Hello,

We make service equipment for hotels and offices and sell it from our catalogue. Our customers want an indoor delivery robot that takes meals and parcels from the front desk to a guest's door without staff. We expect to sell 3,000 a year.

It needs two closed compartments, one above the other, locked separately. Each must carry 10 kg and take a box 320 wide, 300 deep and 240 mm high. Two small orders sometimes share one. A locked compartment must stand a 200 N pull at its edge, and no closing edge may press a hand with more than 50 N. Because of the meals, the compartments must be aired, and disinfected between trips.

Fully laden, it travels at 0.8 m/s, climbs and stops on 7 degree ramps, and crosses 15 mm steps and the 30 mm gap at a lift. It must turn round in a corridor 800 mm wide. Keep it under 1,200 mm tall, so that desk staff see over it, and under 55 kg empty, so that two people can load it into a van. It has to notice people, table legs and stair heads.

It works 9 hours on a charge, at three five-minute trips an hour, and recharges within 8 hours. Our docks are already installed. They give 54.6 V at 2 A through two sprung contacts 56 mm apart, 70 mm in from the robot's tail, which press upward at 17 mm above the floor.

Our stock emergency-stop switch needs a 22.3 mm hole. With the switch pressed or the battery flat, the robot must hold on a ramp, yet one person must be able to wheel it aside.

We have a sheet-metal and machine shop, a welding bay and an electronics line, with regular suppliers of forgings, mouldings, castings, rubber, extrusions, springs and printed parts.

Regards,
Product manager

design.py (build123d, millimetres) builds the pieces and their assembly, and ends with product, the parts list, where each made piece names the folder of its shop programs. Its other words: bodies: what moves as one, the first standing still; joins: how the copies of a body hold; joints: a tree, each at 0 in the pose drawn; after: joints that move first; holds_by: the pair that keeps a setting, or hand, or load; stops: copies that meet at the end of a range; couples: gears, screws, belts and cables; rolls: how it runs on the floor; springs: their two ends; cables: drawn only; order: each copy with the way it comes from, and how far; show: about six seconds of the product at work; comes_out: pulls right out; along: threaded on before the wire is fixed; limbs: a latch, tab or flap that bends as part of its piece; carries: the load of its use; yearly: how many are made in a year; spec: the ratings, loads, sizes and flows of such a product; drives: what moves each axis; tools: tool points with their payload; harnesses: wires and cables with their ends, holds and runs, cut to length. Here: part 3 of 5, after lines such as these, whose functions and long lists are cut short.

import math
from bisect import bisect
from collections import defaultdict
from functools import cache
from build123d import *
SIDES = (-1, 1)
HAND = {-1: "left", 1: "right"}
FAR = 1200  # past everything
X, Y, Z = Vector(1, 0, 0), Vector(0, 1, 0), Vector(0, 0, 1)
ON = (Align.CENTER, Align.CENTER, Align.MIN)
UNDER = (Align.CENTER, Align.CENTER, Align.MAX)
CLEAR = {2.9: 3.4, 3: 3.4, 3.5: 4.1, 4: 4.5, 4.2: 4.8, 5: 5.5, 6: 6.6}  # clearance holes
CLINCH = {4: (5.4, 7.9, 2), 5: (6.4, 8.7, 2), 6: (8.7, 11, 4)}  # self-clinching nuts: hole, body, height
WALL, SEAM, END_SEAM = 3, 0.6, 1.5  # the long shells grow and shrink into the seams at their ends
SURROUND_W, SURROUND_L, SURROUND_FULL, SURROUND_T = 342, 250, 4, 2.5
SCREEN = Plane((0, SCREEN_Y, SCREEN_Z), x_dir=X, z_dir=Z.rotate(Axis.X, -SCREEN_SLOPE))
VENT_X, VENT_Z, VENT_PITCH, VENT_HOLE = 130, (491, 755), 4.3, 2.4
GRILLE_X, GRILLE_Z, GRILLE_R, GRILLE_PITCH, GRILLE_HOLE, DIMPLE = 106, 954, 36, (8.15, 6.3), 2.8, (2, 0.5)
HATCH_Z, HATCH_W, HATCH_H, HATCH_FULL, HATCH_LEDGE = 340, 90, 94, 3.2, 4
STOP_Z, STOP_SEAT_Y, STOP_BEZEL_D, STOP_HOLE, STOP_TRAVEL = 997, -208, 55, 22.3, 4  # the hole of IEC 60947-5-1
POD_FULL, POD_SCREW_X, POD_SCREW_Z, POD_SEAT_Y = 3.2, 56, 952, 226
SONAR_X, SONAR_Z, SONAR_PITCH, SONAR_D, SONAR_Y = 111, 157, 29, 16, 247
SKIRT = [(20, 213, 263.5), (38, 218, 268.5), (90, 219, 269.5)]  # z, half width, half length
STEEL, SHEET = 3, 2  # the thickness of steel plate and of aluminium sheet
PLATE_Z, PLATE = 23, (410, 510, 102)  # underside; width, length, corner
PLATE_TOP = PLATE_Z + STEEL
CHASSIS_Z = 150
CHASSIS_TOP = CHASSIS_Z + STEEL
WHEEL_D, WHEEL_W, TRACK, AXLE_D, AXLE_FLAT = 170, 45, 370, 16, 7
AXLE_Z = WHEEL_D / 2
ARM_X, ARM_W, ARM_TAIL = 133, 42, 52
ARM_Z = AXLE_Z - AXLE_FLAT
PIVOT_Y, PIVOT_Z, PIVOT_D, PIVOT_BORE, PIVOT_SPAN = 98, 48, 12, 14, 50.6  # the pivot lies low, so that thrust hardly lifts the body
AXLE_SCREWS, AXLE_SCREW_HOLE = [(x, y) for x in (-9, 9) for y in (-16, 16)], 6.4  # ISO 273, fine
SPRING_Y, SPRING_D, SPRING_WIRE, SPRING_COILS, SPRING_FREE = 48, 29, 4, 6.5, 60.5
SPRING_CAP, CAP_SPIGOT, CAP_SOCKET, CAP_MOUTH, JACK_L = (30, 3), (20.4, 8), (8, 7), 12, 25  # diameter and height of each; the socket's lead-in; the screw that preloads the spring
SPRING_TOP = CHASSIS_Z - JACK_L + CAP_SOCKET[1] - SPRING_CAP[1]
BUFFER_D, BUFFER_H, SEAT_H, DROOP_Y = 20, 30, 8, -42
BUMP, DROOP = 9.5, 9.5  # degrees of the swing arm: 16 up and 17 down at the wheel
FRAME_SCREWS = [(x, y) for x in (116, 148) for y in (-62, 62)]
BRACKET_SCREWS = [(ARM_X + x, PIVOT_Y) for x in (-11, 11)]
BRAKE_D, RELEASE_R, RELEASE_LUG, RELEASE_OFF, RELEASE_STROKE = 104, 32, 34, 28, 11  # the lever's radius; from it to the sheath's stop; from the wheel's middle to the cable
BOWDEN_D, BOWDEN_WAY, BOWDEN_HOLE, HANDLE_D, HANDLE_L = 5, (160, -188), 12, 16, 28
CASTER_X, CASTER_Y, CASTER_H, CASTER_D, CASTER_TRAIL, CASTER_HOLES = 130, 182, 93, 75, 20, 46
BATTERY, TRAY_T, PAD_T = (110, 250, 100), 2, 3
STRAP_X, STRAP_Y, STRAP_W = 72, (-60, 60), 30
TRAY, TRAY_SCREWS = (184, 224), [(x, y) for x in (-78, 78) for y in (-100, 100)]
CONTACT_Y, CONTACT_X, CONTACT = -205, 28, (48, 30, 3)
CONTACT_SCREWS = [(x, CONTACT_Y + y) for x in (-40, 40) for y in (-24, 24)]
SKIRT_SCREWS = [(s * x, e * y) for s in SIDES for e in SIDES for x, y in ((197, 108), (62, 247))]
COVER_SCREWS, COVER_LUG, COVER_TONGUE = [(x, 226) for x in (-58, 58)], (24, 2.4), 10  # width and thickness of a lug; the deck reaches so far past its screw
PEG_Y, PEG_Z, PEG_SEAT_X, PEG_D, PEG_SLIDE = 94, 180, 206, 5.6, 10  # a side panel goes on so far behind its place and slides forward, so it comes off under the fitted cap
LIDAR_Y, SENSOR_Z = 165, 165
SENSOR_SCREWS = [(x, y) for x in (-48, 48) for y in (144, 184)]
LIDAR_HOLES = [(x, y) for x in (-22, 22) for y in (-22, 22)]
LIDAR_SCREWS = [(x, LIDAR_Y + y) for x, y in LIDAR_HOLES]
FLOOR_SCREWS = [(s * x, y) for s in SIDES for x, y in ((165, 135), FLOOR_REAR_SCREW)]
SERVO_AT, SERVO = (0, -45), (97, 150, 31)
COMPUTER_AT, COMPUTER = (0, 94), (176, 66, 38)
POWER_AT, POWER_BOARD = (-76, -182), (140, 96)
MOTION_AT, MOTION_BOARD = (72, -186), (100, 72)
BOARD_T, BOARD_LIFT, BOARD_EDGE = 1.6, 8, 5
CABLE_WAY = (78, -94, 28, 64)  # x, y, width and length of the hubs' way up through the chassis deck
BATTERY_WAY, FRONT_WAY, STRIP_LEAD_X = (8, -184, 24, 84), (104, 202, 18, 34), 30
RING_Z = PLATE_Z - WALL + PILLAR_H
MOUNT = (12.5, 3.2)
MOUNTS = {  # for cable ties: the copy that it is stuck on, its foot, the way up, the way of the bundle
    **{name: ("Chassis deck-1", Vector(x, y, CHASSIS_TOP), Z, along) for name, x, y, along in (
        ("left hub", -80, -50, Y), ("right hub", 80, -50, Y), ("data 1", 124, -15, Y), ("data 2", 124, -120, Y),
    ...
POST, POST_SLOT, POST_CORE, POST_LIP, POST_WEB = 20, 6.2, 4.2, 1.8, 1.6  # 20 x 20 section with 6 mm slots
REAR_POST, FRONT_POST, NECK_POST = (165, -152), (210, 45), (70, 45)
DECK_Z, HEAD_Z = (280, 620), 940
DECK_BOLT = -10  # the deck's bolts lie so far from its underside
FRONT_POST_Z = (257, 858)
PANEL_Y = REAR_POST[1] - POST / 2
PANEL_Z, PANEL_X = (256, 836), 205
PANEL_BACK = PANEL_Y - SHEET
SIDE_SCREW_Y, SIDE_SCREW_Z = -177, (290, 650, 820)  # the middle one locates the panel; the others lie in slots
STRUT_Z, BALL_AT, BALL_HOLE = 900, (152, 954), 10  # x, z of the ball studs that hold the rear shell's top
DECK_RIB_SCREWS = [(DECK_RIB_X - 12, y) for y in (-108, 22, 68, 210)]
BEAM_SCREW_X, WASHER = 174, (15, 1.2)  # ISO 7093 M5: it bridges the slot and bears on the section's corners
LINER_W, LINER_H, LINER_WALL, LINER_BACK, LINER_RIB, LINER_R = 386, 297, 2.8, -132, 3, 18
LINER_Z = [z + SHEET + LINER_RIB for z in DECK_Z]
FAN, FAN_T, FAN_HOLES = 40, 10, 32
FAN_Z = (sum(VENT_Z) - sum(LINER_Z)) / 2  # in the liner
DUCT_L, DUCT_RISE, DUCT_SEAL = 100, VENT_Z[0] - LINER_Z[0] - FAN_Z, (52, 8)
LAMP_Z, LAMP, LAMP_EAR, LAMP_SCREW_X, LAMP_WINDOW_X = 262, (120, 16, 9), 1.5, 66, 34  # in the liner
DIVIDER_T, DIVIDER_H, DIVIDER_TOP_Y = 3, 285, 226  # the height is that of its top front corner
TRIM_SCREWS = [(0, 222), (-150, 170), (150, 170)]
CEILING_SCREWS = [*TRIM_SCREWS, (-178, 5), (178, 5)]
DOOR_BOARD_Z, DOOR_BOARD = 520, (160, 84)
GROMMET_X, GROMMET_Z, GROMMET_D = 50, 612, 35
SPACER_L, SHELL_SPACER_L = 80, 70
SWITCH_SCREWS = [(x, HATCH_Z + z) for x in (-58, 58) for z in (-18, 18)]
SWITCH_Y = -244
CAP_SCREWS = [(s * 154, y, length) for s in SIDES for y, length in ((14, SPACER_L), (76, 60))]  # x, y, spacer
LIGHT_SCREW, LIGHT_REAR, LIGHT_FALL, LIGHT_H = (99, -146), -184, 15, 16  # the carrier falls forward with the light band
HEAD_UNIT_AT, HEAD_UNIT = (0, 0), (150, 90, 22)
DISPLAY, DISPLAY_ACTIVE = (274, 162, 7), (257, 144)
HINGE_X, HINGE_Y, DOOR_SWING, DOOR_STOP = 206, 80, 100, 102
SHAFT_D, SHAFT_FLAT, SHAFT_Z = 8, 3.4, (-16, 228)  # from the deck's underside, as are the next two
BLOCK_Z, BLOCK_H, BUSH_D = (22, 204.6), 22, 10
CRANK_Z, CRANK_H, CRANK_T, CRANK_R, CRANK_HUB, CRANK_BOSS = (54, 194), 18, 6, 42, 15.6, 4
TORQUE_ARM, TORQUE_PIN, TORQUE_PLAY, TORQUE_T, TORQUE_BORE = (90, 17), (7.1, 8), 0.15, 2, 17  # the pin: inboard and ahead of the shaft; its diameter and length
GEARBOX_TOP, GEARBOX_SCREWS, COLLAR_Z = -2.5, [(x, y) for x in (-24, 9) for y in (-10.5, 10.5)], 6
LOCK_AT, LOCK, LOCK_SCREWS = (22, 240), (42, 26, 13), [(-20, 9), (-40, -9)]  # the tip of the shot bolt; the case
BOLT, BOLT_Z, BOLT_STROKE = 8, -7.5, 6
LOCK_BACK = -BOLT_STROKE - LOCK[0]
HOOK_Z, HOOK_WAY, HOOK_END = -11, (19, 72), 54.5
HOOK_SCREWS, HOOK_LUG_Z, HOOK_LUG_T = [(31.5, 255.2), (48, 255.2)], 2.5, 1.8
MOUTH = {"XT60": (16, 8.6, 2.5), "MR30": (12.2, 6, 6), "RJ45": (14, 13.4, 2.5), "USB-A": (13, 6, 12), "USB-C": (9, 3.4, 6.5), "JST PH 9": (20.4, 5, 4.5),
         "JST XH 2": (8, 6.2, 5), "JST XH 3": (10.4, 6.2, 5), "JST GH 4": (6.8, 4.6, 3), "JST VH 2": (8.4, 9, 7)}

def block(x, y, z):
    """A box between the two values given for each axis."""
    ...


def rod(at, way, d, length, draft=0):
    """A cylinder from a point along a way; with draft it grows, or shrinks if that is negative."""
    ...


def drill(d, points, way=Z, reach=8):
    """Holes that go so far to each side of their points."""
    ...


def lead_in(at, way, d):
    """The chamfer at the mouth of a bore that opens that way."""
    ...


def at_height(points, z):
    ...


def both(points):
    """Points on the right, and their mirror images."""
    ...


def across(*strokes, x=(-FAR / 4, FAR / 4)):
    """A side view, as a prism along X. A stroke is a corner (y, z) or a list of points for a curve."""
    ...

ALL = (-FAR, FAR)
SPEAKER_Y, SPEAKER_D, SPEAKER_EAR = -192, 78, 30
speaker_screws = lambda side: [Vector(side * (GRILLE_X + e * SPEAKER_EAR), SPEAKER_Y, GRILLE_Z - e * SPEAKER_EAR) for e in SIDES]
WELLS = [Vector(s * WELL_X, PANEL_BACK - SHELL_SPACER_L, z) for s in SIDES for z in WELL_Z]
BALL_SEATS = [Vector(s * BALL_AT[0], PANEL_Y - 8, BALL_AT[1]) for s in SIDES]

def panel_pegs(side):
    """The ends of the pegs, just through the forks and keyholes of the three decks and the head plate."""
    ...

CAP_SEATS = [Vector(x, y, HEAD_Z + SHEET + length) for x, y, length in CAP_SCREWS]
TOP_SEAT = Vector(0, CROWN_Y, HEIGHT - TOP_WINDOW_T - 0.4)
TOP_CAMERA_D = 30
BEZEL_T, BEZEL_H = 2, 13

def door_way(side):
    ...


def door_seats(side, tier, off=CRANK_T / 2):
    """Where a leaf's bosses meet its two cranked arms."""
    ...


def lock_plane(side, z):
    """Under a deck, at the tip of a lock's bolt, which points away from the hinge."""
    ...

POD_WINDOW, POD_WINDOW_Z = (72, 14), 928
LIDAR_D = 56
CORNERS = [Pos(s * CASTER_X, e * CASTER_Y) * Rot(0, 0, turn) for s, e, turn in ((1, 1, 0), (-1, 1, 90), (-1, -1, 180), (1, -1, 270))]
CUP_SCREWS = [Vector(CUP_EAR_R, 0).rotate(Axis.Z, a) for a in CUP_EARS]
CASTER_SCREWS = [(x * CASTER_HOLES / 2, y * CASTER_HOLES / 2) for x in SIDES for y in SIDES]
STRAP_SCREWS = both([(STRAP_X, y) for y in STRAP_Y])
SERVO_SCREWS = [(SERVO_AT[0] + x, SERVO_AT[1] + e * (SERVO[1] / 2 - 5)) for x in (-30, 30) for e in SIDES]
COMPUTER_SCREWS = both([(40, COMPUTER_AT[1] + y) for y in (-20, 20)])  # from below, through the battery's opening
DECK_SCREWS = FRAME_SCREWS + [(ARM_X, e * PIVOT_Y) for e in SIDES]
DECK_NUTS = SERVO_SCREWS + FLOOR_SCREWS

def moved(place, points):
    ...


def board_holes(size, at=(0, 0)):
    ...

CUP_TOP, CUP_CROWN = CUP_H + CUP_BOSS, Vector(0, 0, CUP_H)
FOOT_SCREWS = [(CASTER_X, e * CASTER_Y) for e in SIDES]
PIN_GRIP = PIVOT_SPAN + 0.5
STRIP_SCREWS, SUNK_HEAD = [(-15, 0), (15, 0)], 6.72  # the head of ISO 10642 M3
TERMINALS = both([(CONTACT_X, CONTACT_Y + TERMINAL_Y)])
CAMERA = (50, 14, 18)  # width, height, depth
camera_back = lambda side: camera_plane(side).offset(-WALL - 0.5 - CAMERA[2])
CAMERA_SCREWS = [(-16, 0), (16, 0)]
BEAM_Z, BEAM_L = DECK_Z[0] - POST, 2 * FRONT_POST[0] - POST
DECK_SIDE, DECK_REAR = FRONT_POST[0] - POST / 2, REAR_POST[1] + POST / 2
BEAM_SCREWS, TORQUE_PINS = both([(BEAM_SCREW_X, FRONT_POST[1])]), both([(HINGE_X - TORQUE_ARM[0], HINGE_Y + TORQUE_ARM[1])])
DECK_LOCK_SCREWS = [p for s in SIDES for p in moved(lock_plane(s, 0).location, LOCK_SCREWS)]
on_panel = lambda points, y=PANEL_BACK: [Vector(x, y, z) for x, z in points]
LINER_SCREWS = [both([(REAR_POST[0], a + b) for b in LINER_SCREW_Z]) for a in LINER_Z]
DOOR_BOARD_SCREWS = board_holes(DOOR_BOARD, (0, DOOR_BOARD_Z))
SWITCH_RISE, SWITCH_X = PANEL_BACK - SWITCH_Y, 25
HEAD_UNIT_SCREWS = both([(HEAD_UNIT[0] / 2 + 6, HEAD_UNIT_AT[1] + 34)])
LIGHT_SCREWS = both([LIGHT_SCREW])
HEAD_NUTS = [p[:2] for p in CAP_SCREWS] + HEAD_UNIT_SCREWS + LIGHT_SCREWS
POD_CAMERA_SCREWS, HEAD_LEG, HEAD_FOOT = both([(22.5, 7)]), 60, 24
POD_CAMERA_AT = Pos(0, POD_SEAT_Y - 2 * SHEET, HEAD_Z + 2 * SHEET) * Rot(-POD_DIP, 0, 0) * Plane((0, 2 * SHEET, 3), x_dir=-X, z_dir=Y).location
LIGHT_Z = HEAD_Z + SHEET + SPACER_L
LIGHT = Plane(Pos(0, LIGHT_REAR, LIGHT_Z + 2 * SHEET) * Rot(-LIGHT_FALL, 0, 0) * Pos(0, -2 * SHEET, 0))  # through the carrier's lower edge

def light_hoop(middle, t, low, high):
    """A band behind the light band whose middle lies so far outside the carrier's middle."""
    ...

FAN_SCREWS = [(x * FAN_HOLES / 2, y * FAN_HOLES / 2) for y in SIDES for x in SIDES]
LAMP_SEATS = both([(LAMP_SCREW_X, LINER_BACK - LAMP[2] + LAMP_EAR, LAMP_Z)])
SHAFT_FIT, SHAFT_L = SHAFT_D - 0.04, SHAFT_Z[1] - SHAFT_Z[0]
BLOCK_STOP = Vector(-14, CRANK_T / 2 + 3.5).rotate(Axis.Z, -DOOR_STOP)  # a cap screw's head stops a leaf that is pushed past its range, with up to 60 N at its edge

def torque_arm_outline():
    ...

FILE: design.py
def make_torque_arm():
    """Screwed on a door's gearmotor; its fork lets the motor centre itself on the shaft. Turned over, it serves the left side."""
    with BuildPart() as arm:
        with BuildSketch() as outline:
            Polygon(*torque_arm_outline(), align=None)
            fillet(outline.vertices(), TORQUE_T / 2)
        extrude(amount=TORQUE_T)
        Hole(TORQUE_BORE / 2)
        drill(CLEAR[3], GEARBOX_SCREWS)
    return arm.part


# ================================================================ bought units

AXLE_REACH = TRACK / 2 - ARM_X + 20


def make_hub_stator():
    """Fixed axle, windings, encoder and brake, with a stop for the release cable's sheath on either side; +Z is outboard, and the flat faces +Y."""
    stops = both([(RELEASE_LUG, -RELEASE_R, -RELEASE_OFF)])
    with BuildPart() as stator:
        Cylinder(56, 28)
        Cylinder(BRAKE_D / 2, WHEEL_W / 2, align=UNDER)
        add(rod((0, 0, 19), -Z, AXLE_D, AXLE_REACH + 19))
        add(block(ALL, (AXLE_FLAT, AXLE_D), (-FAR, -WHEEL_W / 2 - 4)), mode=Mode.SUBTRACT)
        add([block((x - 3, x + 3), (y - 4, y + 4), (z - 4, 0)) for x, y, z in stops])
        drill(BOWDEN_D, stops, X)
    return stator.part


def make_hub_release():
    """The brake's release lever: it turns about the axle, and ball ramps lift the armature against its springs."""
    with BuildPart() as lever:
        with BuildSketch(Plane.XY.offset(-WHEEL_W / 2 - 0.1)):
            Circle(13)
            with Locations((0, -RELEASE_R / 2)):
                SlotCenterToCenter(RELEASE_R, 10, rotation=90)
            Circle(AXLE_D / 2 + 0.03, mode=Mode.SUBTRACT)
        extrude(amount=-2.5)
        add(rod((0, -RELEASE_R, -RELEASE_OFF - 4), Z, 8, 8))
    return lever.part


def make_hub_rotor():
    with BuildPart() as rotor:
        Cylinder(66, WHEEL_W - 1)
        chamfer(rotor.edges().filter_by(GeomType.CIRCLE), 2)
        Cylinder(56.5, 28.2, mode=Mode.SUBTRACT)
        Cylinder(BRAKE_D / 2 + 0.03, WHEEL_W, align=UNDER, mode=Mode.SUBTRACT)
        add(rod((0, 0, 19.5), -Z, AXLE_D + 0.06, WHEEL_W), mode=Mode.SUBTRACT)
    return rotor.part

def make_tyre():
    with BuildPart() as tyre:
        Cylinder(WHEEL_D / 2, WHEEL_W)
        fillet(tyre.edges().filter_by(GeomType.CIRCLE), 8)
        Hole(66)
        with BuildSketch(Plane.XZ):
            with Locations((WHEEL_D / 2, 0)), GridLocations(0, 12, 1, 2):
                Rectangle(5, 2.5)
        revolve(mode=Mode.SUBTRACT)
        with Locations(*[(0, 0, e * WHEEL_W / 2) for e in SIDES]), PolarLocations(WHEEL_D / 2, 24):
            Box(6, 3, 24, mode=Mode.SUBTRACT)
    return tyre.part


CASTER_PLATE_T = 2.5


def make_caster_plate():
    with BuildPart() as plate:
        with BuildSketch(Plane.XY.offset(CASTER_H)):
            RectangleRounded(CASTER_HOLES + 14, CASTER_HOLES + 14, 6)
        extrude(amount=-CASTER_PLATE_T)
        add([rod((0, 0, CASTER_H), -Z, 44, 7), rod((0, 0, CASTER_H), -Z, 12, 13), rod((0, 0, CASTER_H - 12.05), -Z, 22, 2)])
        drill(CLEAR[6], at_height(CASTER_SCREWS, CASTER_H))
    return plate.part


def make_caster_fork():
    top, axle = CASTER_H - 7, Vector(0, -CASTER_TRAIL, CASTER_D / 2)
    with BuildPart() as fork:
        add(rod((0, 0, top), -Z, 46, 5))
        for s in SIDES:
            add(across((16, top - 4), (-16, top - 4), (axle.Y - 9, axle.Z - 2), (axle.Y - 4, axle.Z - 9), (axle.Y + 7, axle.Z - 7), x=(s * 12.5, s * 15)))
        add(rod(axle - X * 17, X, 8, 34))
        drill(12.06, [(0, 0, top)])
    return fork.part


def make_caster_wheel():
    with BuildPart() as wheel:
        Cylinder(CASTER_D / 2, 22)
        fillet(wheel.edges().filter_by(GeomType.CIRCLE), 6)
        Cylinder(9, 24.8)
        Hole(4.03)
    return wheel.part


def make_bush(bore, d, length, flange):
    """A flanged polymer bush; the flange, 1 thick, stands on z = 0."""
    with BuildPart() as bush:
        Cylinder(flange / 2, 1, align=ON)
        Cylinder(d / 2, length - 1, align=UNDER)
        Hole(bore / 2)
        add(lead_in(Z, Z, bore), mode=Mode.SUBTRACT)
    return bush.part


def make_buffer(height):
    with BuildPart() as buffer:
        Cylinder(BUFFER_D / 2, height, align=ON)
        Cylinder(3, 10, align=UNDER)
    return buffer.part


BATTERY_LEAD = Vector(8, -BATTERY[1] / 2, 70)


def make_battery():
    with BuildPart() as battery:
        Box(*BATTERY, align=ON)
        fillet(battery.edges().filter_by(Axis.Y), 4)
        add(rod(BATTERY_LEAD, -Y, 16, 4))
    return battery.part


def make_unit(size, sockets, screws, at, fins=0, foot=True):
    """A boxed unit with its sockets, on a 2 mm foot or tapped underneath."""
    holes = [(x - at[0], y - at[1]) for x, y in screws]
    with BuildPart() as unit:
        Box(*size, align=ON)
        fillet(unit.edges().filter_by(Axis.Z), 2)
        if foot:
            Box(*(max(size[i], 2 * max(p[i] for p in holes) + 10) for i in (0, 1)), 2, align=ON)
        drill(CLEAR[4] if foot else 4, holes)
        if fins:
            with Locations((0, size[1] / 5, size[2])), GridLocations(size[0] / (fins + 1), 0, fins, 1):
                Box(4, size[1] / 2, 6, mode=Mode.SUBTRACT)
        for plug, mouth, out, row in sockets.values():
            with Locations(Plane(mouth, x_dir=row, z_dir=out)):
                Box(*MOUTH[plug], align=UNDER, mode=Mode.SUBTRACT)
    return unit.part


def make_lidar():
    with BuildPart() as lidar:
        Box(60, 60, 44, align=ON)
        fillet(lidar.edges().filter_by(Axis.Z), 6)
        Cylinder(LIDAR_D / 2, 80, align=ON)
        fillet(lidar.edges().sort_by(Axis.Z)[-1], 3)
        drill(3, LIDAR_HOLES, reach=6)
    return lidar.part


def make_stereo_camera():
    with BuildPart() as camera:
        Box(*CAMERA, align=ON)
        with BuildSketch(Plane.XY.offset(CAMERA[2])):
            SlotOverall(33, 7)
        extrude(amount=2.5)
        drill(3, CAMERA_SCREWS, reach=6)
    return camera.part


def make_pod_camera():
    """Its back lies on z = 0; y is up."""
    with BuildPart() as camera:
        Box(84, 22, 18, align=ON)
        with BuildSketch():
            with Locations((0, 4)):
                SlotOverall(POD_WINDOW[0] - 12, 9)
        extrude(amount=27)
        with Locations((0, 4, 27)), GridLocations(22, 0, 3, 1):
            Cylinder(3, 2, mode=Mode.SUBTRACT)
        drill(3, POD_CAMERA_SCREWS, reach=6)
    return camera.part


def make_top_camera():
    with BuildPart() as camera:
        Cylinder(TOP_CAMERA_D / 2, 20, align=UNDER)
        Cylinder(6, 1.5, align=UNDER, mode=Mode.SUBTRACT)
    return camera.part


def make_sonar():
    with BuildPart() as sonar:
        Box(48, 20, 6, align=UNDER)
        with GridLocations(SONAR_PITCH, 0, 2, 1):
            Cylinder(SONAR_D / 2, 13, align=ON)
    return sonar.part


DISPLAY_SOCKET = Vector(20, 30, -DISPLAY[2] - 4)


def make_display():
    with BuildPart() as display:
        Box(*DISPLAY, align=UNDER)
        Box(*DISPLAY_ACTIVE, SURROUND_T, align=ON)
        add(block((-60, DISPLAY_SOCKET.X), (DISPLAY_SOCKET.Y - 25, DISPLAY_SOCKET.Y + 25), (DISPLAY_SOCKET.Z - 5, -1)))
    return display.part


def make_antenna():
    with BuildPart() as antenna:
        Cylinder(4.5, 50, align=ON)
        fillet(antenna.edges().sort_by(Axis.Z)[-1], 3)
    return antenna.part


def make_light_tape():
    with BuildPart() as tape:
        add(light_hoop(SHEET, SHEET, 3, LIGHT_H - 3))
    return tape.part


def make_speaker():
    """Its rim lies on z = 0, the ears along X."""
    ears = both([(math.hypot(SPEAKER_EAR, SPEAKER_EAR), 0)])
    with BuildPart() as speaker:
        Cylinder(SPEAKER_D / 2, 2, align=ON)
        with Locations(*ears):
            Cylinder(6, 2, align=ON)
        Cone(SPEAKER_D / 2 - 4, 20, 14, align=ON)
        Cylinder(19, 24, align=ON)
        Cone(SPEAKER_D / 2 - 7, 10, 9, align=ON, mode=Mode.SUBTRACT)
        drill(CLEAR[3.5], ears)
    return speaker.part


def make_fan():
    with BuildPart() as fan:
        with BuildSketch():
            RectangleRounded(FAN, FAN, 3)
            Circle(FAN / 2 - 1.5, mode=Mode.SUBTRACT)
            Circle(10)
            with PolarLocations(14, 7):
                Rectangle(11, 1.2, rotation=25)
        extrude(amount=FAN_T)
        drill(CLEAR[2.9], FAN_SCREWS, reach=FAN_T)
    return fan.part


def make_cabin_lamp():
    """Its face lies on z = 0, and its two rows of LEDs reach into the liner's windows."""
    ears = both([(LAMP_SCREW_X, 0, LAMP[2])])
    with BuildPart() as lamp:
        Box(*LAMP, align=ON)
        with Locations(*ears):
            Box(13, 10, LAMP_EAR, align=UNDER)
        with Locations(*both([(LAMP_WINDOW_X, 0)])), GridLocations(13, 0, 3, 1):
            Cylinder(3, 2, align=UNDER)
        drill(CLEAR[2.9], ears)
    return lamp.part


MOTOR_TAIL, MOTOR_SOCKET = Vector(-76, 0, -13), Vector(-12, 16, -11)


def worm_wheel(play=0):
    return rod((0, 0, -16 - play), Z, 24 + 2 * play, 6 + 2 * play)


def make_door_motor():
    """Shaft-mounted worm gearmotor with a slip clutch in its hollow output; z = 0 is the deck's underside."""
    with BuildPart() as motor:
        add(block((-31, 15), (-MOTOR_SOCKET.Y, MOTOR_SOCKET.Y), (-23.5, GEARBOX_TOP)))
        fillet(motor.edges().filter_by(Axis.Z), 3)
        add(rod(MOTOR_TAIL, X, 24.4, 45.5))
        drill(13.06, [(0, 0)], reach=20)
        add(worm_wheel(0.1), mode=Mode.SUBTRACT)
        drill(3, at_height(GEARBOX_SCREWS, GEARBOX_TOP), reach=6)
    return motor.part


def make_door_motor_output():
    with BuildPart() as output:
        add([rod((0, 0, -20), Z, 13, 20), worm_wheel(), rod(Z * 2 * COLLAR_Z, -Z, 16, 2 * COLLAR_Z - GEARBOX_TOP - 0.2)])
        add(rod((0, 0, SHAFT_Z[0]), Z, SHAFT_D, 40) - block((SHAFT_FLAT + 0.02, SHAFT_D), ALL, (-FAR, 0)), mode=Mode.SUBTRACT)
        add([lead_in(Z * 2 * COLLAR_Z, Z, SHAFT_D), rod(Z * COLLAR_Z, X, 5, 9)], mode=Mode.SUBTRACT)
    return output.part


def bolt_body(play=0, stroke=0):
    half = BOLT / 2 + play
    return block((-20 - stroke, 0), (-half, half), (-half, half)) + rod((-20 - stroke, 0, 0), X, BOLT + 1.5 + 2 * play, 2 + stroke) + rod((0, 0, 0), -X, 4 + 2 * play, 8 - LOCK_BACK)


def make_door_lock():
    """Solenoid latch: a spring shoots its bolt along +X, and current draws it; its top lies on z = 0."""
    with BuildPart() as lock:
        add(block((LOCK_BACK, -BOLT_STROKE), (-LOCK[1] / 2, LOCK[1] / 2), (-LOCK[2], 0)))
        fillet(lock.edges().filter_by(Axis.Z), 2)
        add(Pos(0, 0, BOLT_Z) * bolt_body(0.1, BOLT_STROKE), mode=Mode.SUBTRACT)
        drill(3, LOCK_SCREWS, reach=6)
    return lock.part


def make_lock_bolt():
    """The shutting leaf pushes it back by its bevel; the service key takes it by the collar on its tail."""
    with BuildPart() as bolt:
        add(bolt_body())
        split(bisect_by=Plane((0, BOLT / 2 - 2.5, 0), z_dir=(-1, 1, 0)))
        add(rod((LOCK_BACK - 8, 0, 0), X, BOLT + 2, 2))
    return bolt.part


STOP_TAIL, STOP_TABS = -36, [(x, y) for x in (-5, 5) for y in (-4, 4)]


def make_stop_switch():
    with BuildPart() as switch:
        Cylinder(20, 11, align=ON)
        fillet(switch.edges().sort_by(Axis.Z)[-1], 2)
        Cylinder(11, 14, align=UNDER)
        Cylinder(10, -STOP_TAIL - 7, align=UNDER)
        add(block((-1.4, 1.4), (0, 12.6), (-4.5, 0)))  # key
        with Locations(*STOP_TABS):
            Box(2.8, 0.5, -STOP_TAIL, align=UNDER)
        add([rod((0, 0, 4), Z, 29, 10), rod((0, 0, -10), Z, 10.1, 20)], mode=Mode.SUBTRACT)
    return switch.part


def make_stop_button():
    """Latched, its fluted knob stands 10 clear of the collar, for the fingers that twist it."""
    with BuildPart() as button:
        add([rod((0, 0, 4 + STOP_TRAVEL), Z, 26, 17), rod((0, 0, STOP_TRAVEL - 10), Z, 10, 16)])
        fillet(button.edges().sort_by(Axis.Z)[-1], 2)
        with PolarLocations(13.6, 12):
            Cylinder(1.5, 60, mode=Mode.SUBTRACT)
    return button.part


def make_main_switch():
    with BuildPart() as switch:
        Box(21, 15, 2, align=ON)
        Box(19, 12.7, 11, align=UNDER)
        with GridLocations(7, 0, 2, 1):
            Box(0.8, 4.8, 17.1, align=UNDER)
        with BuildSketch(Plane.XZ):
            Polygon((-8.3, 2), (8.3, 2), (8.3, 3), (-8.3, 5.1), align=None)
        extrude(amount=5, both=True)
    return switch.part


PLUNGER_Z = 8 - HANDLE_L


def make_handle_barrel():
    """The pull handle's threaded barrel, with the stops of both sheaths in its floor."""
    with BuildPart() as barrel:
        Cylinder(HANDLE_D / 2 + 2, 2, align=ON)
        Cylinder(HANDLE_D / 2, HANDLE_L, align=UNDER)
        add([rod(Z * (PLUNGER_Z - 3), Z, 12, RELEASE_STROKE + 3), rod(Z * PLUNGER_Z, Z, 6.1, HANDLE_L)], mode=Mode.SUBTRACT)
        drill(BOWDEN_D, both([(3, 0, -HANDLE_L)]), reach=6)
    return barrel.part


def make_release_handle():
    with BuildPart() as handle:
        add(rod((0, -26, 17.5), Y, 8, 52))
        fillet(handle.edges().filter_by(GeomType.CIRCLE), 2)
        add([rod(Z * PLUNGER_Z, -Z, 11.8, 3), rod(Z * PLUNGER_Z, Z, 6, 17.5 - PLUNGER_Z)])
    return handle.part


def make_charge_socket():
    with BuildPart() as socket:
        Cylinder(7.5, 2, align=ON)
        Cylinder(6, 16)
        Cylinder(4.5, 13, align=UNDER)
        add(rod((0, 0, 0), Z, 9.4, 8), mode=Mode.SUBTRACT)
        with GridLocations(4, 0, 2, 1):
            Cylinder(0.6, 6, align=ON)
    return socket.part


def make_grommet(hole=GROMMET_D, bore=GROMMET_D - 6, sheet=SHEET, lip=1):
    with BuildPart() as grommet:
        Cylinder(hole / 2, sheet)
        with Locations(*[(0, 0, e * (sheet / 2 + 1)) for e in SIDES]):
            Cylinder(hole / 2 + lip, 2)
        Hole(bore / 2)
    return grommet.part


def make_oval_grommet(way):
    """Lines a cable way of the chassis deck."""
    width, length = way[2:]
    with BuildPart() as grommet:
        for z, grow, half, mode in ((0, 0, STEEL / 2, Mode.ADD), *((e * (STEEL + 1.5) / 2, 3, 0.75, Mode.ADD) for e in SIDES), (0, -3, STEEL, Mode.SUBTRACT)):
            with BuildSketch(Plane.XY.offset(z)):
                SlotOverall(length + grow, width + grow, rotation=90)
            extrude(amount=half, both=True, mode=mode)
    return grommet.part


def make_tie_mount():
    with BuildPart() as mount:
        Box(MOUNT[0], MOUNT[0], 1, align=ON)
        Box(5, 8, MOUNT[1], align=ON)
        with Locations((0, 0, 1)):
            Box(5, 3.5, 1.2, align=ON, mode=Mode.SUBTRACT)
    return mount.part


# ---- fasteners


def make_screw(d, length, head, high, dome=0):
    with BuildPart() as screw:
        Cylinder(head / 2, high, align=ON)
        if dome:
            fillet(screw.edges().sort_by(Axis.Z)[-1], dome * high)
        Cylinder(d / 2, length, align=UNDER)
        with BuildSketch(Plane.XY.offset(high)):
            RegularPolygon(0.3 * d, 6, major_radius=False)
        extrude(amount=-0.55 * high, mode=Mode.SUBTRACT)
    return screw.part


def make_button_screw(d, length):
    r, high = min(1.9 * d, 10.5) / 2, 0.55 * d
    with BuildPart() as screw:
        add(make_screw(d, length, 2 * r, high))
        with BuildSketch(Plane.XZ):
            with BuildLine():
                dome = RadiusArc((0.4 * d, high), (r, 0.15 * high), 1.1 * d)
                Polyline(dome @ 1, (r + 1, high + 1), dome @ 0)
            make_face()
        revolve(mode=Mode.SUBTRACT)
    return screw.part


def make_panel_stud():
    with BuildPart() as stud:
        add(make_tapping_screw(2.9, 6.5))
        Cylinder(4.5, 0.7, align=ON)
    return stud.part


def make_ball_stud():
    with BuildPart() as stud:
        add(make_hexagon(8, 2, stud=(3.5, 9)))
        Cylinder(2.5, 9, align=ON)
        with Locations((0, 0, 10.4)):
            Sphere(3.4)
    return stud.part


def make_washer(d, t, bore):
    with BuildPart() as washer:
        Cylinder(d / 2, t, align=ON)
        Hole(bore / 2)
    return washer.part


def make_slot_nut():
    """Its shoulders, at z = 0, bear under the lips of a slot that runs along X."""
    half = [(2.9, 1.3), (2.9, 0), (4.8, 0), (4.8, -0.8), (2.6, -3)]
    with BuildPart() as nut:
        add(across(*half, *[(-y, z) for y, z in half[::-1]], x=(-5, 5)))
        drill(4, [(0, 0)])
    return nut.part


def make_tapping_screw(d, length):
    return make_screw(d, length, 1.9 * d, 0.83 * d, 0.45)


def make_sunk_screw(length):
    with BuildPart() as screw:
        Cone(1.5, SUNK_HEAD / 2, 1.86, align=UNDER)
        Cylinder(1.5, length, align=UNDER)
    return screw.part


def make_set_screw():
    with BuildPart() as screw:
        Cylinder(2.5, 8, align=UNDER)
        with BuildSketch():
            RegularPolygon(1.25, 6, major_radius=False)
        extrude(amount=-3, mode=Mode.SUBTRACT)
    return screw.part


def make_hexagon(flats, high, bore=0, depth=FAR, stud=None):
    """A nut, a hexagon bolt or a spacer, standing on z = 0."""
    with BuildPart() as piece:
        with BuildSketch():
            RegularPolygon(flats / 2, 6, major_radius=False)
        extrude(amount=high)
        if bore:
            drill(bore, [(0, 0, high)], reach=depth)
        if stud:
            Cylinder(stud[0] / 2, stud[1], align=UNDER)
    return piece.part


def make_spacer(d, length):
    return make_hexagon({3: 5.5, 4: 7}[d], length, d, 2 * d, (d, 5))


def make_clinch_nut(d):
    with BuildPart() as nut:
        Cylinder(CLINCH[d][1] / 2, CLINCH[d][2], align=ON)
        Cylinder(CLINCH[d][0] / 2, 0.9, align=UNDER)
        Hole(d / 2)
    return nut.part


def make_standoff(d, length, bore):
    with BuildPart() as standoff:
        Cylinder(d / 2, length, align=ON)
        Hole(bore / 2)
    return standoff.part


def make_e_clip():
    with BuildPart() as clip:
        with BuildSketch():
            Circle(9.25)
            Circle(4.5, mode=Mode.SUBTRACT)
            Rectangle(10, 7.6, align=(Align.MIN, Align.CENTER), mode=Mode.SUBTRACT)
        extrude(amount=1.1)
    return clip.part


# ================================================================ where each copy stands, and the order of assembly

PLACES, BODIES, JOINS = defaultdict(list), defaultdict(list), []
HERE = Location()


def facing(at, way, x=None):
    return Plane(at, x_dir=x, z_dir=way).location


def copy(piece, *places, body=None):
    """Notes where copies of a piece stand, and gives their names."""
    first = len(PLACES[piece])
    PLACES[piece] += places or [HERE]
    names = [f"{piece}-{k + 1}" for k in range(first, len(PLACES[piece]))]
    if body:
        BODIES[body] += names
    return names


def put(names, way=None, travel=0, join=None):
    JOINS.extend([name, *join] for name in names if join)
    return {"put": names, **({"from": list(way), "travel": travel} if way else {})}


def fasten(piece, points, way, travel=15, body=None, join=None):
    """A step that puts a screw, nut or spacer on each point, from that way. Metal threads take a pre-applied locking patch."""
    return put(copy(piece, *(facing(p, way) for p in points), body=body), way, travel, join)


def clinch(d, points, way, sheet, body=None):
    return fasten(f"Clinch nut M{d}", points, way, body=body, join=(sheet, "press"))


def group(name, steps, way=None, travel=0, path=None):
    """What is built aside, and the step that brings it in."""
    return [{"group": name, "steps": steps}, {"put": ["@" + name], "path": [list(move) for move in path]} if path else put(["@" + name], way, travel)]


def caster_steps(k, corner_at):
    at, name = Pos(corner_at.position), f"caster {k + 1}"
    unit = (copy("Caster plate", at) + copy("Caster fork", at, body=f"{name} fork")
            + copy("Caster wheel", at * facing((0, -CASTER_TRAIL, CASTER_D / 2), X), body=f"{name} wheel"))
    return [*group(name, [put(copy("Caster cup", corner_at * Pos(0, 0, PLATE_TOP))), put(unit, -Z, 70),
                          fasten("Screw M6x12", moved(at, at_height(CASTER_SCREWS, CASTER_H - CASTER_PLATE_T)), -Z, 95)], Z, 40),
            fasten("Screw M5x12", moved(corner_at, at_height(CUP_SCREWS, PLATE_Z)), -Z)]


DROOP_Z = PIVOT_Z + (ARM_Z - STEEL - PIVOT_Z) / math.cos(math.radians(DROOP)) - (PIVOT_Y - DROOP_Y + 5) * math.tan(math.radians(DROOP))  # top of the droop bolt


def drive_steps(s):
    hand, out, x, floor, ceiling = HAND[s], X * s, s * ARM_X, PLATE_TOP + STEEL, CHASSIS_Z - STEEL
    arm, wheel = f"{hand} arm", f"{hand} wheel"
    hub, pivot = facing((s * TRACK / 2, 0, AXLE_Z), out, -Y * s), Vector(x, PIVOT_Y, PIVOT_Z)
    channel = copy("Swing arm", Pos(x, 0, ARM_Z), body=arm)
    frame, bracket = copy("Side frame", Pos(0, 0, PLATE_TOP) * Rot(0, 0, 90 - s * 90)), copy("Pivot bracket", Pos(x, PIVOT_Y, floor))
    here = lambda points, z: [(s * u, v, z) for u, v in points]
    swing = [put(channel), clinch(6, [(x, SPRING_Y, ARM_Z - STEEL)], -Z, channel[0], arm),
             *(fasten("Pivot bush", [pivot + X * e * ARM_W / 2], X * e, 8, arm, (channel[0], "press")) for e in SIDES),
             put(copy("Hub stator", hub, body=arm) + copy("Hub release", hub, body=f"{hand} release") + copy("Hub rotor", hub, body=wheel) + copy("Tyre", hub, body=wheel), Z, 30),
             put(copy("Axle block", Pos(x, 0, AXLE_Z) * Rot(0, 180, 0), body=arm), Z, 30),
             fasten("Cap screw M6x16", [(x + u, v, ARM_Z - STEEL) for u, v in AXLE_SCREWS], -Z, 50, arm),
             fasten("Spring seat", [(x, SPRING_Y, ARM_Z)], Z, 40, arm),
             put(copy("Spring", Pos(x, SPRING_Y, ARM_Z)), Z, 40), put(copy("Spring cap", Pos(x, SPRING_Y, SPRING_TOP + SPRING_CAP[1])), Z, 20),
             *group(f"{hand} pivot bracket", [put(bracket), clinch(5, here(BRACKET_SCREWS, floor + STEEL), Z, bracket[0])], -Z, 40),
             put(copy("Pivot pin", facing(pivot + out * PIVOT_SPAN / 2, -out)), out, 60),
             put(copy("E-clip", facing(pivot - out * (PIN_GRIP - PIVOT_SPAN / 2), -out, -Y)), Y, 35)]
    stop = [put(copy("Droop bolt", Pos(x, DROOP_Y, DROOP_Z - 4))), put(copy("Nut M6", Pos(x, DROOP_Y, floor)), -Z, 15)]
    module = [put(frame),
              clinch(5, here(FRAME_SCREWS, floor), Z, frame[0]), clinch(5, here(DECK_SCREWS, ceiling), -Z, frame[0]),
              clinch(6, [(x, 0, CHASSIS_Z)], Z, frame[0]), clinch(6, [(x, SPRING_Y, ceiling)], -Z, frame[0]),
              fasten("Buffer", [(x, 0, ceiling)], -Z),
              *group(f"{hand} droop stop", stop, Z, 20),
              # the spring goes in at its free length, with its cap 1.5 under the nut; the last screw, run home, preloads it, and is the first to come out
              *group(f"{hand} swing arm", swing, out, 70),
              fasten("Screw M5x10", here(BRACKET_SCREWS, PLATE_TOP), -Z),
              fasten("Cap screw M6x25", [(x, SPRING_Y, CHASSIS_Z)], Z, JACK_L + 5)]
    return [*group(f"{hand} drive", module, Z, 60), fasten("Screw M5x8", here(FRAME_SCREWS, PLATE_Z), -Z),
            fasten("Screw M5x12", here(FOOT_SCREWS, floor + CUP_TOP), Z)]


def base_steps():
    tray_low, block_low = PLATE_Z - TRAY_T, PLATE_Z - WALL
    strips = [Vector(s * CONTACT_X, CONTACT_Y, block_low - CONTACT[2]) for s in SIDES]
    studs = [p + Vector(q) for p in strips for q in STRIP_SCREWS]
    contacts = [put(copy("Contact block", Pos(0, CONTACT_Y, PLATE_Z))), put(copy("Contact strip", *(facing(p, -Z, X) for p in strips)), -Z, 10),
                fasten("Sunk screw M3x12", studs, -Z), fasten("Washer M3", at_height(studs, PLATE_Z), Z), fasten("Nut M3", at_height(studs, PLATE_Z + 0.8), Z),
                fasten("Terminal screw", at_height(TERMINALS, block_low - CONTACT[2]), -Z, 20), fasten("Terminal pillar", at_height(TERMINALS, block_low), Z),
                fasten("Spring washer M3", at_height(TERMINALS, RING_Z + 0.8), Z), fasten("Nut M3", at_height(TERMINALS, RING_Z + 1.4), Z)]
    skirt = [put(copy("Skirt")),
             *(put(copy(f"{name} touch strip"), Y * end, 160, ("Skirt-1", "glue")) for name, end in (("Rear", -1), ("Front", 1))),
             *(put(copy(f"{HAND[s].title()} corner lamp", Rot(0, 0, 90 + 90 * end)), Y * end, 20, ("Skirt-1", "glue")) for s in SIDES for end in SIDES)]
    battery = [put(copy("Battery tray", Pos(0, 0, tray_low))), clinch(4, at_height(STRAP_SCREWS, tray_low), -Z, "Battery tray-1"),
               put(copy("Battery", Pos(0, 0, PLATE_Z)), Z, 40),
               put(copy("Battery pad", *(Pos(0, y, PLATE_Z + BATTERY[2]) for y in STRAP_Y)), Z, 40, ("Battery-1", "glue")),
               put(copy("Battery strap", *(Pos(0, y, PLATE_Z) for y in STRAP_Y)), Z, 120),
               fasten("Screw M4x6", at_height(STRAP_SCREWS, PLATE_Z + SHEET), Z)]
    return [put(copy("Base plate", Pos(0, 0, PLATE_Z))),
            clinch(4, at_height(SKIRT_SCREWS + CONTACT_SCREWS, PLATE_TOP), Z, "Base plate-1"), clinch(5, at_height(TRAY_SCREWS, PLATE_TOP), Z, "Base plate-1"),
            *(step for k, at in enumerate(CORNERS) for step in caster_steps(k, at)),
            *drive_steps(-1), *drive_steps(1),
            *group("charging contacts", contacts, -Z, 20),
            fasten("Screw M4x8", at_height(CONTACT_SCREWS, block_low), -Z),
            *group("skirt", skirt, -Z, 100),
            fasten("Screw M4x8", at_height(SKIRT_SCREWS, SKIRT[0][0]), -Z),
            *group("battery", battery, -Z, 130),
            fasten("Screw M5x8", at_height(TRAY_SCREWS, tray_low), -Z)]


BOARD_Z = CHASSIS_TOP + BOARD_LIFT
OVAL_GROMMETS = {"Side": both([CABLE_WAY]), "Rear": [BATTERY_WAY], "Front": [FRONT_WAY]}


def deck_steps():
    frame = [put(copy("Chassis deck", Pos(0, 0, CHASSIS_Z))), clinch(4, at_height(DECK_NUTS, CHASSIS_Z), -Z, "Chassis deck-1"),
             *(put(copy(f"{name} grommet", *(Pos(p) for p in at_height(ways, CHASSIS_Z + STEEL / 2))), Z, 15) for name, ways in OVAL_GROMMETS.items()),
             fasten("Bowden grommet", at_height(both([BOWDEN_WAY]), CHASSIS_Z + STEEL / 2), Z),
             clinch(4, at_height(COVER_SCREWS, CHASSIS_TOP), Z, "Chassis deck-1"),
             put(copy("Navigation computer", Pos(*COMPUTER_AT, CHASSIS_TOP)), Z, 20), fasten("Screw M4x8", at_height(COMPUTER_SCREWS, CHASSIS_Z), -Z),
             put(copy("Rear upright", *(Pos(*p, CHASSIS_TOP) for p in both([REAR_POST]))) + copy("Neck post", *(Pos(*p, CHASSIS_TOP) for p in both([NECK_POST]))), Z, 20),
             fasten("Screw M5x16", at_height(both([REAR_POST, NECK_POST]), CHASSIS_Z), -Z, 20)]
    sensors = [put(copy("Sensor bracket")), clinch(4, at_height(SENSOR_SCREWS, SENSOR_Z + SHEET), Z, "Sensor bracket-1"), fasten("Spacer M4x12", at_height(SENSOR_SCREWS, SENSOR_Z), -Z)]
    for s in SIDES:
        back = camera_back(s)
        sensors += [put(copy("Stereo camera", back.location), back.z_dir, 20), fasten("Screw M3x6", moved(back.location, at_height(CAMERA_SCREWS, -SHEET)), -back.z_dir, 8)]
    sensors += [put(copy("Lidar", Pos(0, LIDAR_Y, SENSOR_Z + SHEET)), Z, 50), fasten("Screw M3x6", at_height(LIDAR_SCREWS, SENSOR_Z), -Z)]
    cover = [put(copy("Front cover")), put(copy("Ultrasonic sensor", *(facing((s * SONAR_X, SONAR_Y, SONAR_Z), Y, X) for s in SIDES)), -Y, 30, ("Front cover-1", "glue"))]
    holes = board_holes(POWER_BOARD, POWER_AT) + board_holes(MOTION_BOARD, MOTION_AT)
    return [*group("frame", frame, Z, 60),
            fasten("Screw M5x8", at_height(both(DECK_SCREWS), CHASSIS_TOP), Z),
            put(copy("Servo drive", Pos(*SERVO_AT, CHASSIS_TOP)), Z, 120),
            fasten("Screw M4x8", at_height(SERVO_SCREWS, CHASSIS_TOP + 2), Z),
            *(put(copy("Tie mount", facing(at, up, along.cross(up))), up, 15, (on, "glue")) for on, at, up, along in MOUNTS.values()),
            fasten("Spacer M3x8", at_height(holes, CHASSIS_TOP), Z),
            put(copy("Power board", Pos(*POWER_AT, BOARD_Z)) + copy("Motion board", Pos(*MOTION_AT, BOARD_Z)), Z, 40),
            fasten("Screw M3x6", at_height(holes, BOARD_Z + BOARD_T), Z),
            # sensors and cover are screwed from below, through the base plate: they and the computer come out forward while the body stays on
            *group("sensors", sensors, Z, 40),
            fasten("Screw M4x8", at_height(SENSOR_SCREWS, CHASSIS_Z), -Z, CHASSIS_Z),
            *group("front cover", cover, Y, 170),
            fasten("Screw M4x8", at_height(COVER_SCREWS, CHASSIS_Z - COVER_LUG[1]), -Z, CHASSIS_Z),
            put(copy("Slot floor"), Z, 120),
            fasten("Screw M4x8", at_height(FLOOR_SCREWS, CHASSIS_TOP + 3), Z, 80)]


TIERS = ("lower", "upper")
door_name = lambda s, tier: f"{TIERS[tier]} {HAND[s]} door"
bolt_name = lambda s, tier: f"{TIERS[tier]} {HAND[s]} bolt"
hinge = lambda s, z: Pos(s * HINGE_X, HINGE_Y, z) * Rot(0, 0, 90 - s * 90)
either_way = lambda s, t: Pos(0, 0, t / 2) * Rot(0, 90 - s * 90, 0) * Pos(0, 0, -t / 2)  # a flat piece, turned over on the left


def tier_deck_steps(tier):
    z, deck = DECK_Z[tier], copy("Tier deck", Pos(0, 0, DECK_Z[tier]))
    # the heads of the beam's end screws slide into the uprights' slots, and a key tightens them through the cross holes
    beam = [put(copy("Cross beam", facing((-BEAM_L / 2, FRONT_POST[1], z + DECK_BOLT), X, Y))),
            *(put(copy("Slot nut", Pos(*p, z - POST_LIP)), X * s, 35) for s, p in zip(SIDES, BEAM_SCREWS)),
            *(fasten("Screw M5x16", [(s * (DECK_SIDE + POST_LIP), FRONT_POST[1], z + DECK_BOLT)], X * s, 20) for s in SIDES)]
    steps = [put(deck),
             clinch(5, both([(REAR_POST[0], DECK_REAR + SHEET, z + DECK_BOLT)]), Y, deck[0]),
             put(copy("Standoff M4x8", *(facing(p, -Z) for p in at_height(TORQUE_PINS, z + SHEET))), Z, 15, (deck[0], "press")),
             *group(f"{TIERS[tier]} beam", beam, -Z, 30),
             fasten("Screw M4x6", at_height(BEAM_SCREWS, z + SHEET), Z)]
    for s in SIDES:
        rib, lock = copy(f"{HAND[s].title()} deck rib", Pos(0, 0, z)), lock_plane(s, z).location
        steps += [*group(f"{TIERS[tier]} {HAND[s]} rib", [put(rib), clinch(4, [(s * x, y, z - SHEET) for x, y in DECK_RIB_SCREWS], -Z, rib[0])], -Z, 30),
                  put(copy("Door lock", lock) + copy("Lock bolt", lock * Pos(0, 0, BOLT_Z) * Rot(90 - s * 90, 0, 0), body=bolt_name(s, tier)), -Z, 30)]
    steps += [fasten("Screw M4x6", at_height(both(DECK_RIB_SCREWS), z + SHEET), Z), fasten("Screw M3x6", at_height(DECK_LOCK_SCREWS, z + SHEET), Z)]
    if tier:
        steps += [put(copy("Tier strip"), -Z, 30), fasten("Tapping screw 3.5x13", at_height(TRIM_SCREWS, z + SHEET), Z)]
    else:
        steps += [put(copy("Slot ceiling"), -Z, 40), fasten("Tapping screw 3.5x13", at_height(CEILING_SCREWS, z + SHEET), Z)]
    steps += [put(copy(f"{TIERS[tier].title()} {HAND[s]} sill seal"), Y, 160, (("Slot ceiling-1", "Tier strip-1")[tier], "glue")) for s in SIDES]
    return group(f"{TIERS[tier]} deck", steps, Z, HEAD_Z - z + 50)


def deck_bolt_steps(tier):
    """Screws through the uprights are tightened to 3 N m."""
    return [fasten("Screw M5x30", on_panel(both([(REAR_POST[0], DECK_Z[tier] + DECK_BOLT)])), -Y, 35)]

def door_steps(s, tier):
    z, body = DECK_Z[tier], door_name(s, tier)
    steps = []
    for k, low in enumerate(BLOCK_Z):
        middle, up = Vector(s * HINGE_X, HINGE_Y, z + low + BLOCK_H / 2), Z * (1 - 2 * k)
        bearing = copy("Bearing block", Pos(middle) * Rot(0, 90 - s * 90, 0) * Pos(0, 0, -BLOCK_H / 2))
        steps += group(f"{body} bearing {k + 1}", [put(bearing), fasten("Door bush", [middle + up * BLOCK_H / 2], up, join=(bearing[0], "press"))], Y, 20)
    seats = [Vector(s * FRONT_POST[0], FRONT_POST[1] - POST / 2, z + low + BLOCK_H / 2) for low in BLOCK_Z]
    steps += [fasten("Washer M5", seats, -Y), fasten("Screw M5x30", [p - Y * WASHER[1] for p in seats], -Y, 35)]
    # The arms are screwed to the leaf with a mandrel through both bores; the gearmotor floats, and centres itself on the shaft.
    # In service an open leaf comes off its arms by its four screws, and the motor slides out once the shaft is lifted 28.
    leaf = [put(copy(body.capitalize(), body=body)),
            put(copy("Cranked arm", *(Pos(s * HINGE_X, HINGE_Y, z + h) * Rot(0, 90 - s * 90, 0) for h in CRANK_Z), body=body), -door_way(s), 30),
            fasten("Tapping screw 3.5x16", door_seats(s, tier, -CRANK_T / 2), -door_way(s), 20, body),
            put(copy("Striker", Pos(0, 0, z + HOOK_Z) * either_way(s, STEEL), body=body), -Z, 30),
            fasten("Tapping screw 2.9x9.5", [(s * x, y, z + HOOK_Z) for x, y in HOOK_SCREWS], -Z, 30, body),
            put(copy(f"{TIERS[tier].title()} {HAND[s]} finger guard", body=body), -door_way(s), 20, (f"{body.capitalize()}-1", "glue"))]
    drive = [put(copy("Door motor", hinge(s, z)) + copy("Door motor output", hinge(s, z), body=body)),
             put(copy("Torque arm", Pos(s * HINGE_X, HINGE_Y, z + GEARBOX_TOP) * either_way(s, TORQUE_T)), Z, 20),
             fasten("Screw M3x6", moved(hinge(s, z + GEARBOX_TOP + TORQUE_T), GEARBOX_SCREWS), Z)]
    lock = lock_plane(s, z)
    built, hung = group(body, leaf, path=[lock.y_dir * -s * 40, Y * 190])
    hung["aside"] = {bolt: list(lock.x_dir * -BOLT_STROKE) for bolt in BODIES[bolt_name(s, tier)]}  # the leaf's hook pushes it back by its bevel
    return [*steps, built, hung, *group(f"{body} motor", drive, X * s, 120),
            put(copy("Door shaft", hinge(s, z + SHAFT_Z[0]), body=body), Z, SHAFT_L + 5),
            fasten("Set screw M5x8", [(s * (HINGE_X + SHAFT_FLAT + 8), HINGE_Y, z + h) for h in (COLLAR_Z, *CRANK_Z)], X * s, 25, body),
            *(fasten("Cap screw M4x10", [(s * (HINGE_X + BLOCK_STOP.X), HINGE_Y + BLOCK_STOP.Y, z + h)], way) for h, way in ((BLOCK_Z[0] + BLOCK_H, Z), (BLOCK_Z[1], -Z)))]


fan_at = lambda s, tier: facing((s * VENT_X, DECK_REAR, LINER_Z[tier] + FAN_Z), -Y, X * (1 - 2 * tier))


def cabin_steps(tier):
    z, liner = LINER_Z[tier], copy("Liner", Pos(0, 0, LINER_Z[tier]))
    fans = [fan_at(s, tier) for s in SIDES]
    lamp = [put(copy("Cabin lamp", facing((0, LINER_BACK, z + LAMP_Z), -Y, X * (2 * tier - 1))), -Y, 20),
            fasten("Tapping screw 2.9x9.5", moved(Pos(0, -LAMP_EAR, z), LAMP_SEATS), -Y)]
    back, ducts = Vector(0, -DUCT_L, DUCT_RISE * (1 - 2 * tier)).normalized(), []
    for s, at in zip(SIDES, fans):
        duct = copy("Duct", at * Pos(0, 0, FAN_T))
        ducts += group(f"{TIERS[tier]} {HAND[s]} duct", [put(duct), put(copy("Duct seal", at * Pos(0, 0, FAN_T)), back, 15, (duct[0], "glue"))], back, 30)
    return [*group(f"{TIERS[tier]} liner", [put(liner), *lamp], Y, 420),
            fasten("Tapping screw 4.2x32", on_panel(LINER_SCREWS[tier]), -Y, 35),
            put(copy("Fan", *fans), -Y, 40),
            *ducts,
            fasten("Tapping screw 2.9x19", [p for at in fans for p in moved(at, at_height(FAN_SCREWS[:2], FAN_T + 2))], -Y, 35),
            put(copy("Divider", facing((-DIVIDER_T / 2, 0, z + LINER_WALL), X, Y), body=f"{TIERS[tier]} divider"), Y, 400),
            *door_steps(-1, tier), *door_steps(1, tier)]


SWITCH_AT, RELEASE_AT, SOCKET_AT = (Vector(e * SWITCH_X, SWITCH_Y, HATCH_Z) for e in (-1, 0, 1))


def body_steps():
    panel = [put(copy("Back panel")),
             clinch(4, on_panel([(p.X, p.Z) for p in WELLS] + SWITCH_SCREWS, PANEL_Y), Y, "Back panel-1"),
             put(copy("Standoff M3x10", *(facing(p, -Y) for p in on_panel(DOOR_BOARD_SCREWS, PANEL_Y))), Y, 15, ("Back panel-1", "press")),
             fasten("Grommet", on_panel(both([(GROMMET_X, GROMMET_Z)]), PANEL_Y - SHEET / 2), -Y)]
    switches = [put(copy("Switch bracket", facing((0, PANEL_BACK, HATCH_Z), -Y, X))),
                put(copy("Main switch", facing(SWITCH_AT, -Y, X)), -Y, 20, ("Switch bracket-1", "snap")),
                put(copy("Handle barrel", facing(RELEASE_AT, -Y, X)) + copy("Release handle", facing(RELEASE_AT, -Y, X), body="release handle"), -Y, 35),
                fasten("Nut M16x1", [RELEASE_AT + Y * SHEET], Y, 30),
                fasten("Charge socket", [SOCKET_AT], -Y), fasten("Nut M12x1", [SOCKET_AT + Y * SHEET], Y)]
    return [*tier_deck_steps(0),
            fasten("Screw M5x35", at_height(both([NECK_POST]), DECK_Z[0] + SHEET), Z, 40),
            *(put(copy("Front upright", Pos(s * FRONT_POST[0], FRONT_POST[1], FRONT_POST_Z[0]) * Rot(0, 0, 90 - s * 90)), Z, 50) for s in SIDES),
            *group("back panel", panel, -Y, 120),
            *deck_bolt_steps(0), *cabin_steps(0), *tier_deck_steps(1), *deck_bolt_steps(1), *cabin_steps(1),
            put(copy("Door board", facing((0, PANEL_BACK - BOARD_LIFT, DOOR_BOARD_Z), -Y, X)), -Y, 30),
            fasten("Screw M3x6", on_panel(DOOR_BOARD_SCREWS, PANEL_BACK - BOARD_LIFT - BOARD_T), -Y),
            *group("switches", switches, -Y, 30),
            fasten("Screw M4x6", on_panel(SWITCH_SCREWS, PANEL_BACK - SHEET), -Y),
            fasten(f"Spacer M4x{SHELL_SPACER_L}", on_panel([(p.X, p.Z) for p in WELLS]), -Y)]


HEAD_TOP = HEAD_Z + SHEET
STOP_AT = facing((0, STOP_SEAT_Y - BEZEL_T, STOP_Z), -Y, X)
DISPLAY_AT = SCREEN.offset(-SURROUND_T).location


def head_steps():
    plate = [put(copy("Head plate", Pos(0, 0, HEAD_Z))),
             clinch(4, at_height(HEAD_NUTS, HEAD_Z), -Z, "Head plate-1"),
             fasten("Peg grommet", on_panel(both([BALL_AT]), PANEL_Y - 1.5 * SHEET), -Y),
             put(copy("Pod camera", POD_CAMERA_AT), Plane(POD_CAMERA_AT).z_dir, 20),
             fasten("Screw M3x6", moved(POD_CAMERA_AT, at_height(POD_CAMERA_SCREWS, -SHEET)), -Plane(POD_CAMERA_AT).z_dir),
             put(copy("Sensor pod"), Y, 90),
             fasten("Tapping screw 3.5x13", both([(POD_SCREW_X, POD_SEAT_Y - SHEET, POD_SCREW_Z)]), -Y, 55),
             put(copy("Screen computer", Pos(*HEAD_UNIT_AT, HEAD_TOP))
                 + copy("Antenna", *(facing((-HEAD_UNIT[0] / 2, HEAD_UNIT_AT[1] + y, HEAD_TOP + 13), -X) for y in (-30, -8, 14))), Z, 30),
             fasten("Screw M4x6", at_height(HEAD_UNIT_SCREWS, HEAD_TOP + 2), Z),
             *(fasten(f"Spacer M4x{length}", at_height([p for p in CAP_SCREWS if p[2] == length] + LIGHT_SCREWS * (length == SPACER_L), HEAD_TOP), Z) for length in (60, SPACER_L)),
             *group("light", [put(copy("Light carrier")), put(copy("Light tape"), LIGHT.z_dir, 20, ("Light carrier-1", "glue"))], Z, 20),
             fasten("Screw M4x8", at_height(LIGHT_SCREWS, LIGHT_Z + SHEET), Z)]
    return [*group("head", plate, Z, 110),
            fasten("Screw M5x16", both([(*REAR_POST, HEAD_TOP), (*FRONT_POST, FRONT_POST_Z[1] + SHEET)]), Z, 20)]


def shell_steps():
    steps = []
    for s in SIDES:
        panel = [put(copy(f"{HAND[s].title()} side panel")), fasten("Panel stud", panel_pegs(s), -X * s)]
        steps += [*group(f"{HAND[s]} side", panel, path=[-Y * PEG_SLIDE, X * s * 60]),
                  fasten("Tapping screw 3.5x13", [(s * (PANEL_X - SHEET), SIDE_SCREW_Y, z) for z in SIDE_SCREW_Z], -X * s)]
    JOINS.extend([f"Ball stud-{k}", f"Peg grommet-{k}", "snap"] for k in (1, 2))
    rear = [put(copy("Rear shell")), fasten("Ball stud", BALL_SEATS, Y),
            put(copy("Stop bezel", STOP_AT * Pos(0, 0, -BEZEL_T)), -Y, 20),
            put(copy("Stop switch", STOP_AT) + copy("Stop button", STOP_AT, body="stop button"), -Y, 55),
            put(copy("Stop nut", STOP_AT * Pos(0, 0, -BEZEL_T - WALL - 5)), Y, 35),
            put(copy("Speaker", *(facing((s * GRILLE_X, SPEAKER_Y, GRILLE_Z), Y, Vector(s, 0, -1)) for s in SIDES)), Y, 50),
            fasten("Tapping screw 3.5x13", [p + Y * 2 for s in SIDES for p in speaker_screws(s)], Y)]
    window = [put(copy("Top window", Pos(TOP_SEAT))), put(copy("Top camera", Pos(TOP_SEAT)), -Z, 10, ("Top window-1", "glue"))]
    cap = [put(copy("Top cap")), put(copy("Light band"), -Z, 30, ("Top cap-1", "glue")), *group("top window", window, Z, 30)]
    screen = [put(copy("Screen surround", SCREEN.location)), put(copy("Display", DISPLAY_AT), -SCREEN.z_dir, 10, ("Screen surround-1", "glue"))]
    JOINS.extend([["Top window-1", "Top cap-1", "glue"], ["Screen surround-1", "Top cap-1", "glue"]])
    return [*steps, *group("rear shell", rear, -Y, 130),
            fasten("Shell screw M4x8", [p - Y * 2.5 for p in WELLS], -Y, 25),
            *group("cap", cap, Z, 110),
            fasten("Screw M4x8", [p + Z * 2.5 for p in CAP_SEATS], Z, 30),
            *group("screen", screen, Z, 40),
            put(copy("Hatch", body="hatch"), -Y, 20),
            *(put(copy(f"{HAND[s].title()} lens", Rot(0, 0, 90 + 90 * end)), Y * end, 20, ("Skirt-1", "glue")) for s in SIDES for end in SIDES)]


ORDER = [*base_steps(), *deck_steps(), *body_steps(), *head_steps(), *shell_steps()]


# ================================================================ wiring
# Rails
#   +48V       battery by way of the 15 A fuse, 12 A; the dock and the socket charge it at 54.6 V, 2 A, through low-leakage diodes and a 4 A fuse
#   DRIVE      +48V by way of two 100 V transistor switches in series, 8.4 A and 22 A for a second at peak: servo drive; a third charges its capacitors through 100 ohm first;
#              braking current returns to the battery through their body diodes
#   +12V_PC    step-down converter behind the 3 A fuse, 3.7 of 5 A: both computers, which feed the lidar, cameras, display, speakers and LED tape;
#              the motion board switches it off while the pack charges, which then takes 1.9 A and 6.5 h
#   +12V       second converter, 3.7 of 5 A: motion and door boards (each makes its 5 V and 3.3 V), relay coils; a 1 A fuse each before the thin wires of the motion board (+12V_LINK) and of fans and lamps (+12V_AIR)
#   +12V_DOOR  +12V by way of a 3 A fuse and relay K1, 1.3 A, and 2.6 A at the pinch limit or while the bolts are drawn: the door bridges, and each lock behind a 0.75 A fuse (+12V_LOCK)
#   BRAKE      +12V by way of a 2 A fuse (+12V_STOP), the stop button and relay K2: lifts both wheel brakes with 1.2 A, and holds them at half the volts (3.5 W); springs apply them when it fails
# Energy, at the units' rated watts and 92% in the converters
#   standing 50 W (computers and sensors 43, boards 3); under way 73 W (with brakes 3.5, fans 4, traction 15)
#   at the rated duty of three five-minute trips an hour that is 56 W, and nine tenths of the pack's 576 Wh last 9.3 h; without a pause they last 7.1 h
# Loads and inputs
#   hub motors, their encoders, Hall sensors and thermistors: servo drive; their brakes: power board; "Left hub", "Right hub"
#   door motors, their encoders and end switches, locks, fans, cabin lamps: door board; "Left cabin", "Right cabin", "Upper left deck", "Upper right deck"
#   sonars, touch strips, corner lamps: motion board; "Rear", "Front", "Front skirt"
#   lidar, stereo cameras: navigation computer; pod camera, top camera, display, speakers, LED tape: screen computer; a lead each
#   stop button: two closed contacts, each of which alone cuts DRIVE and BRAKE; the first also drops the door relay; "Power trunk"
#   charger: DOCKED has 2.6 V on the dock, and 1.4 V with a live cord in the socket; at 1.4 V the motion board keeps DRIVE and BRAKE off; "Board link"
#   main switch: the converters' enable pins, at 5 V and 0.2 mA; "Panel"

CAN, DOOR_SUPPLY = "CANH CANL GND", "+12V +12V_DOOR GND"
LINK = "+12V GND VOLTS DOCKED DRIVE_VOLTS STOP_OK1 STOP_OK2 BRAKES_FREE DRIVE_ON1 DRIVE_ON2 PRECHARGE_ON DOORS_ON BRAKES_OFF BRAKE_PWM PC_OFF"
POWER_PINS = {"J1": "GND BAT", "J2": "GND DRIVE", "J3": "GND DOCK", "J4": "REMOTE ENABLE SOCKET GND", "J5": "+12V_STOP STOP1 +12V_STOP STOP2",
              "J6": "+12V_PC GND", "J7": "+12V_PC GND", "J8": DOOR_SUPPLY, "J9": LINK.replace("+12V", "+12V_LINK"), "J10": "BRAKE BRAKE_LOW", "J11": "BRAKE BRAKE_LOW"}
MOTION_PINS = {"J1": LINK, "J2": CAN, "J3": CAN, "J4": "TX RX GND",
               "J5": "+5V TRIG1 ECHO1 GND +5V TRIG2 ECHO2 GND TOUCH_F GND +12V LAMP1 +12V LAMP2", "J6": "TOUCH_R GND +12V LAMP3 +12V LAMP4"}
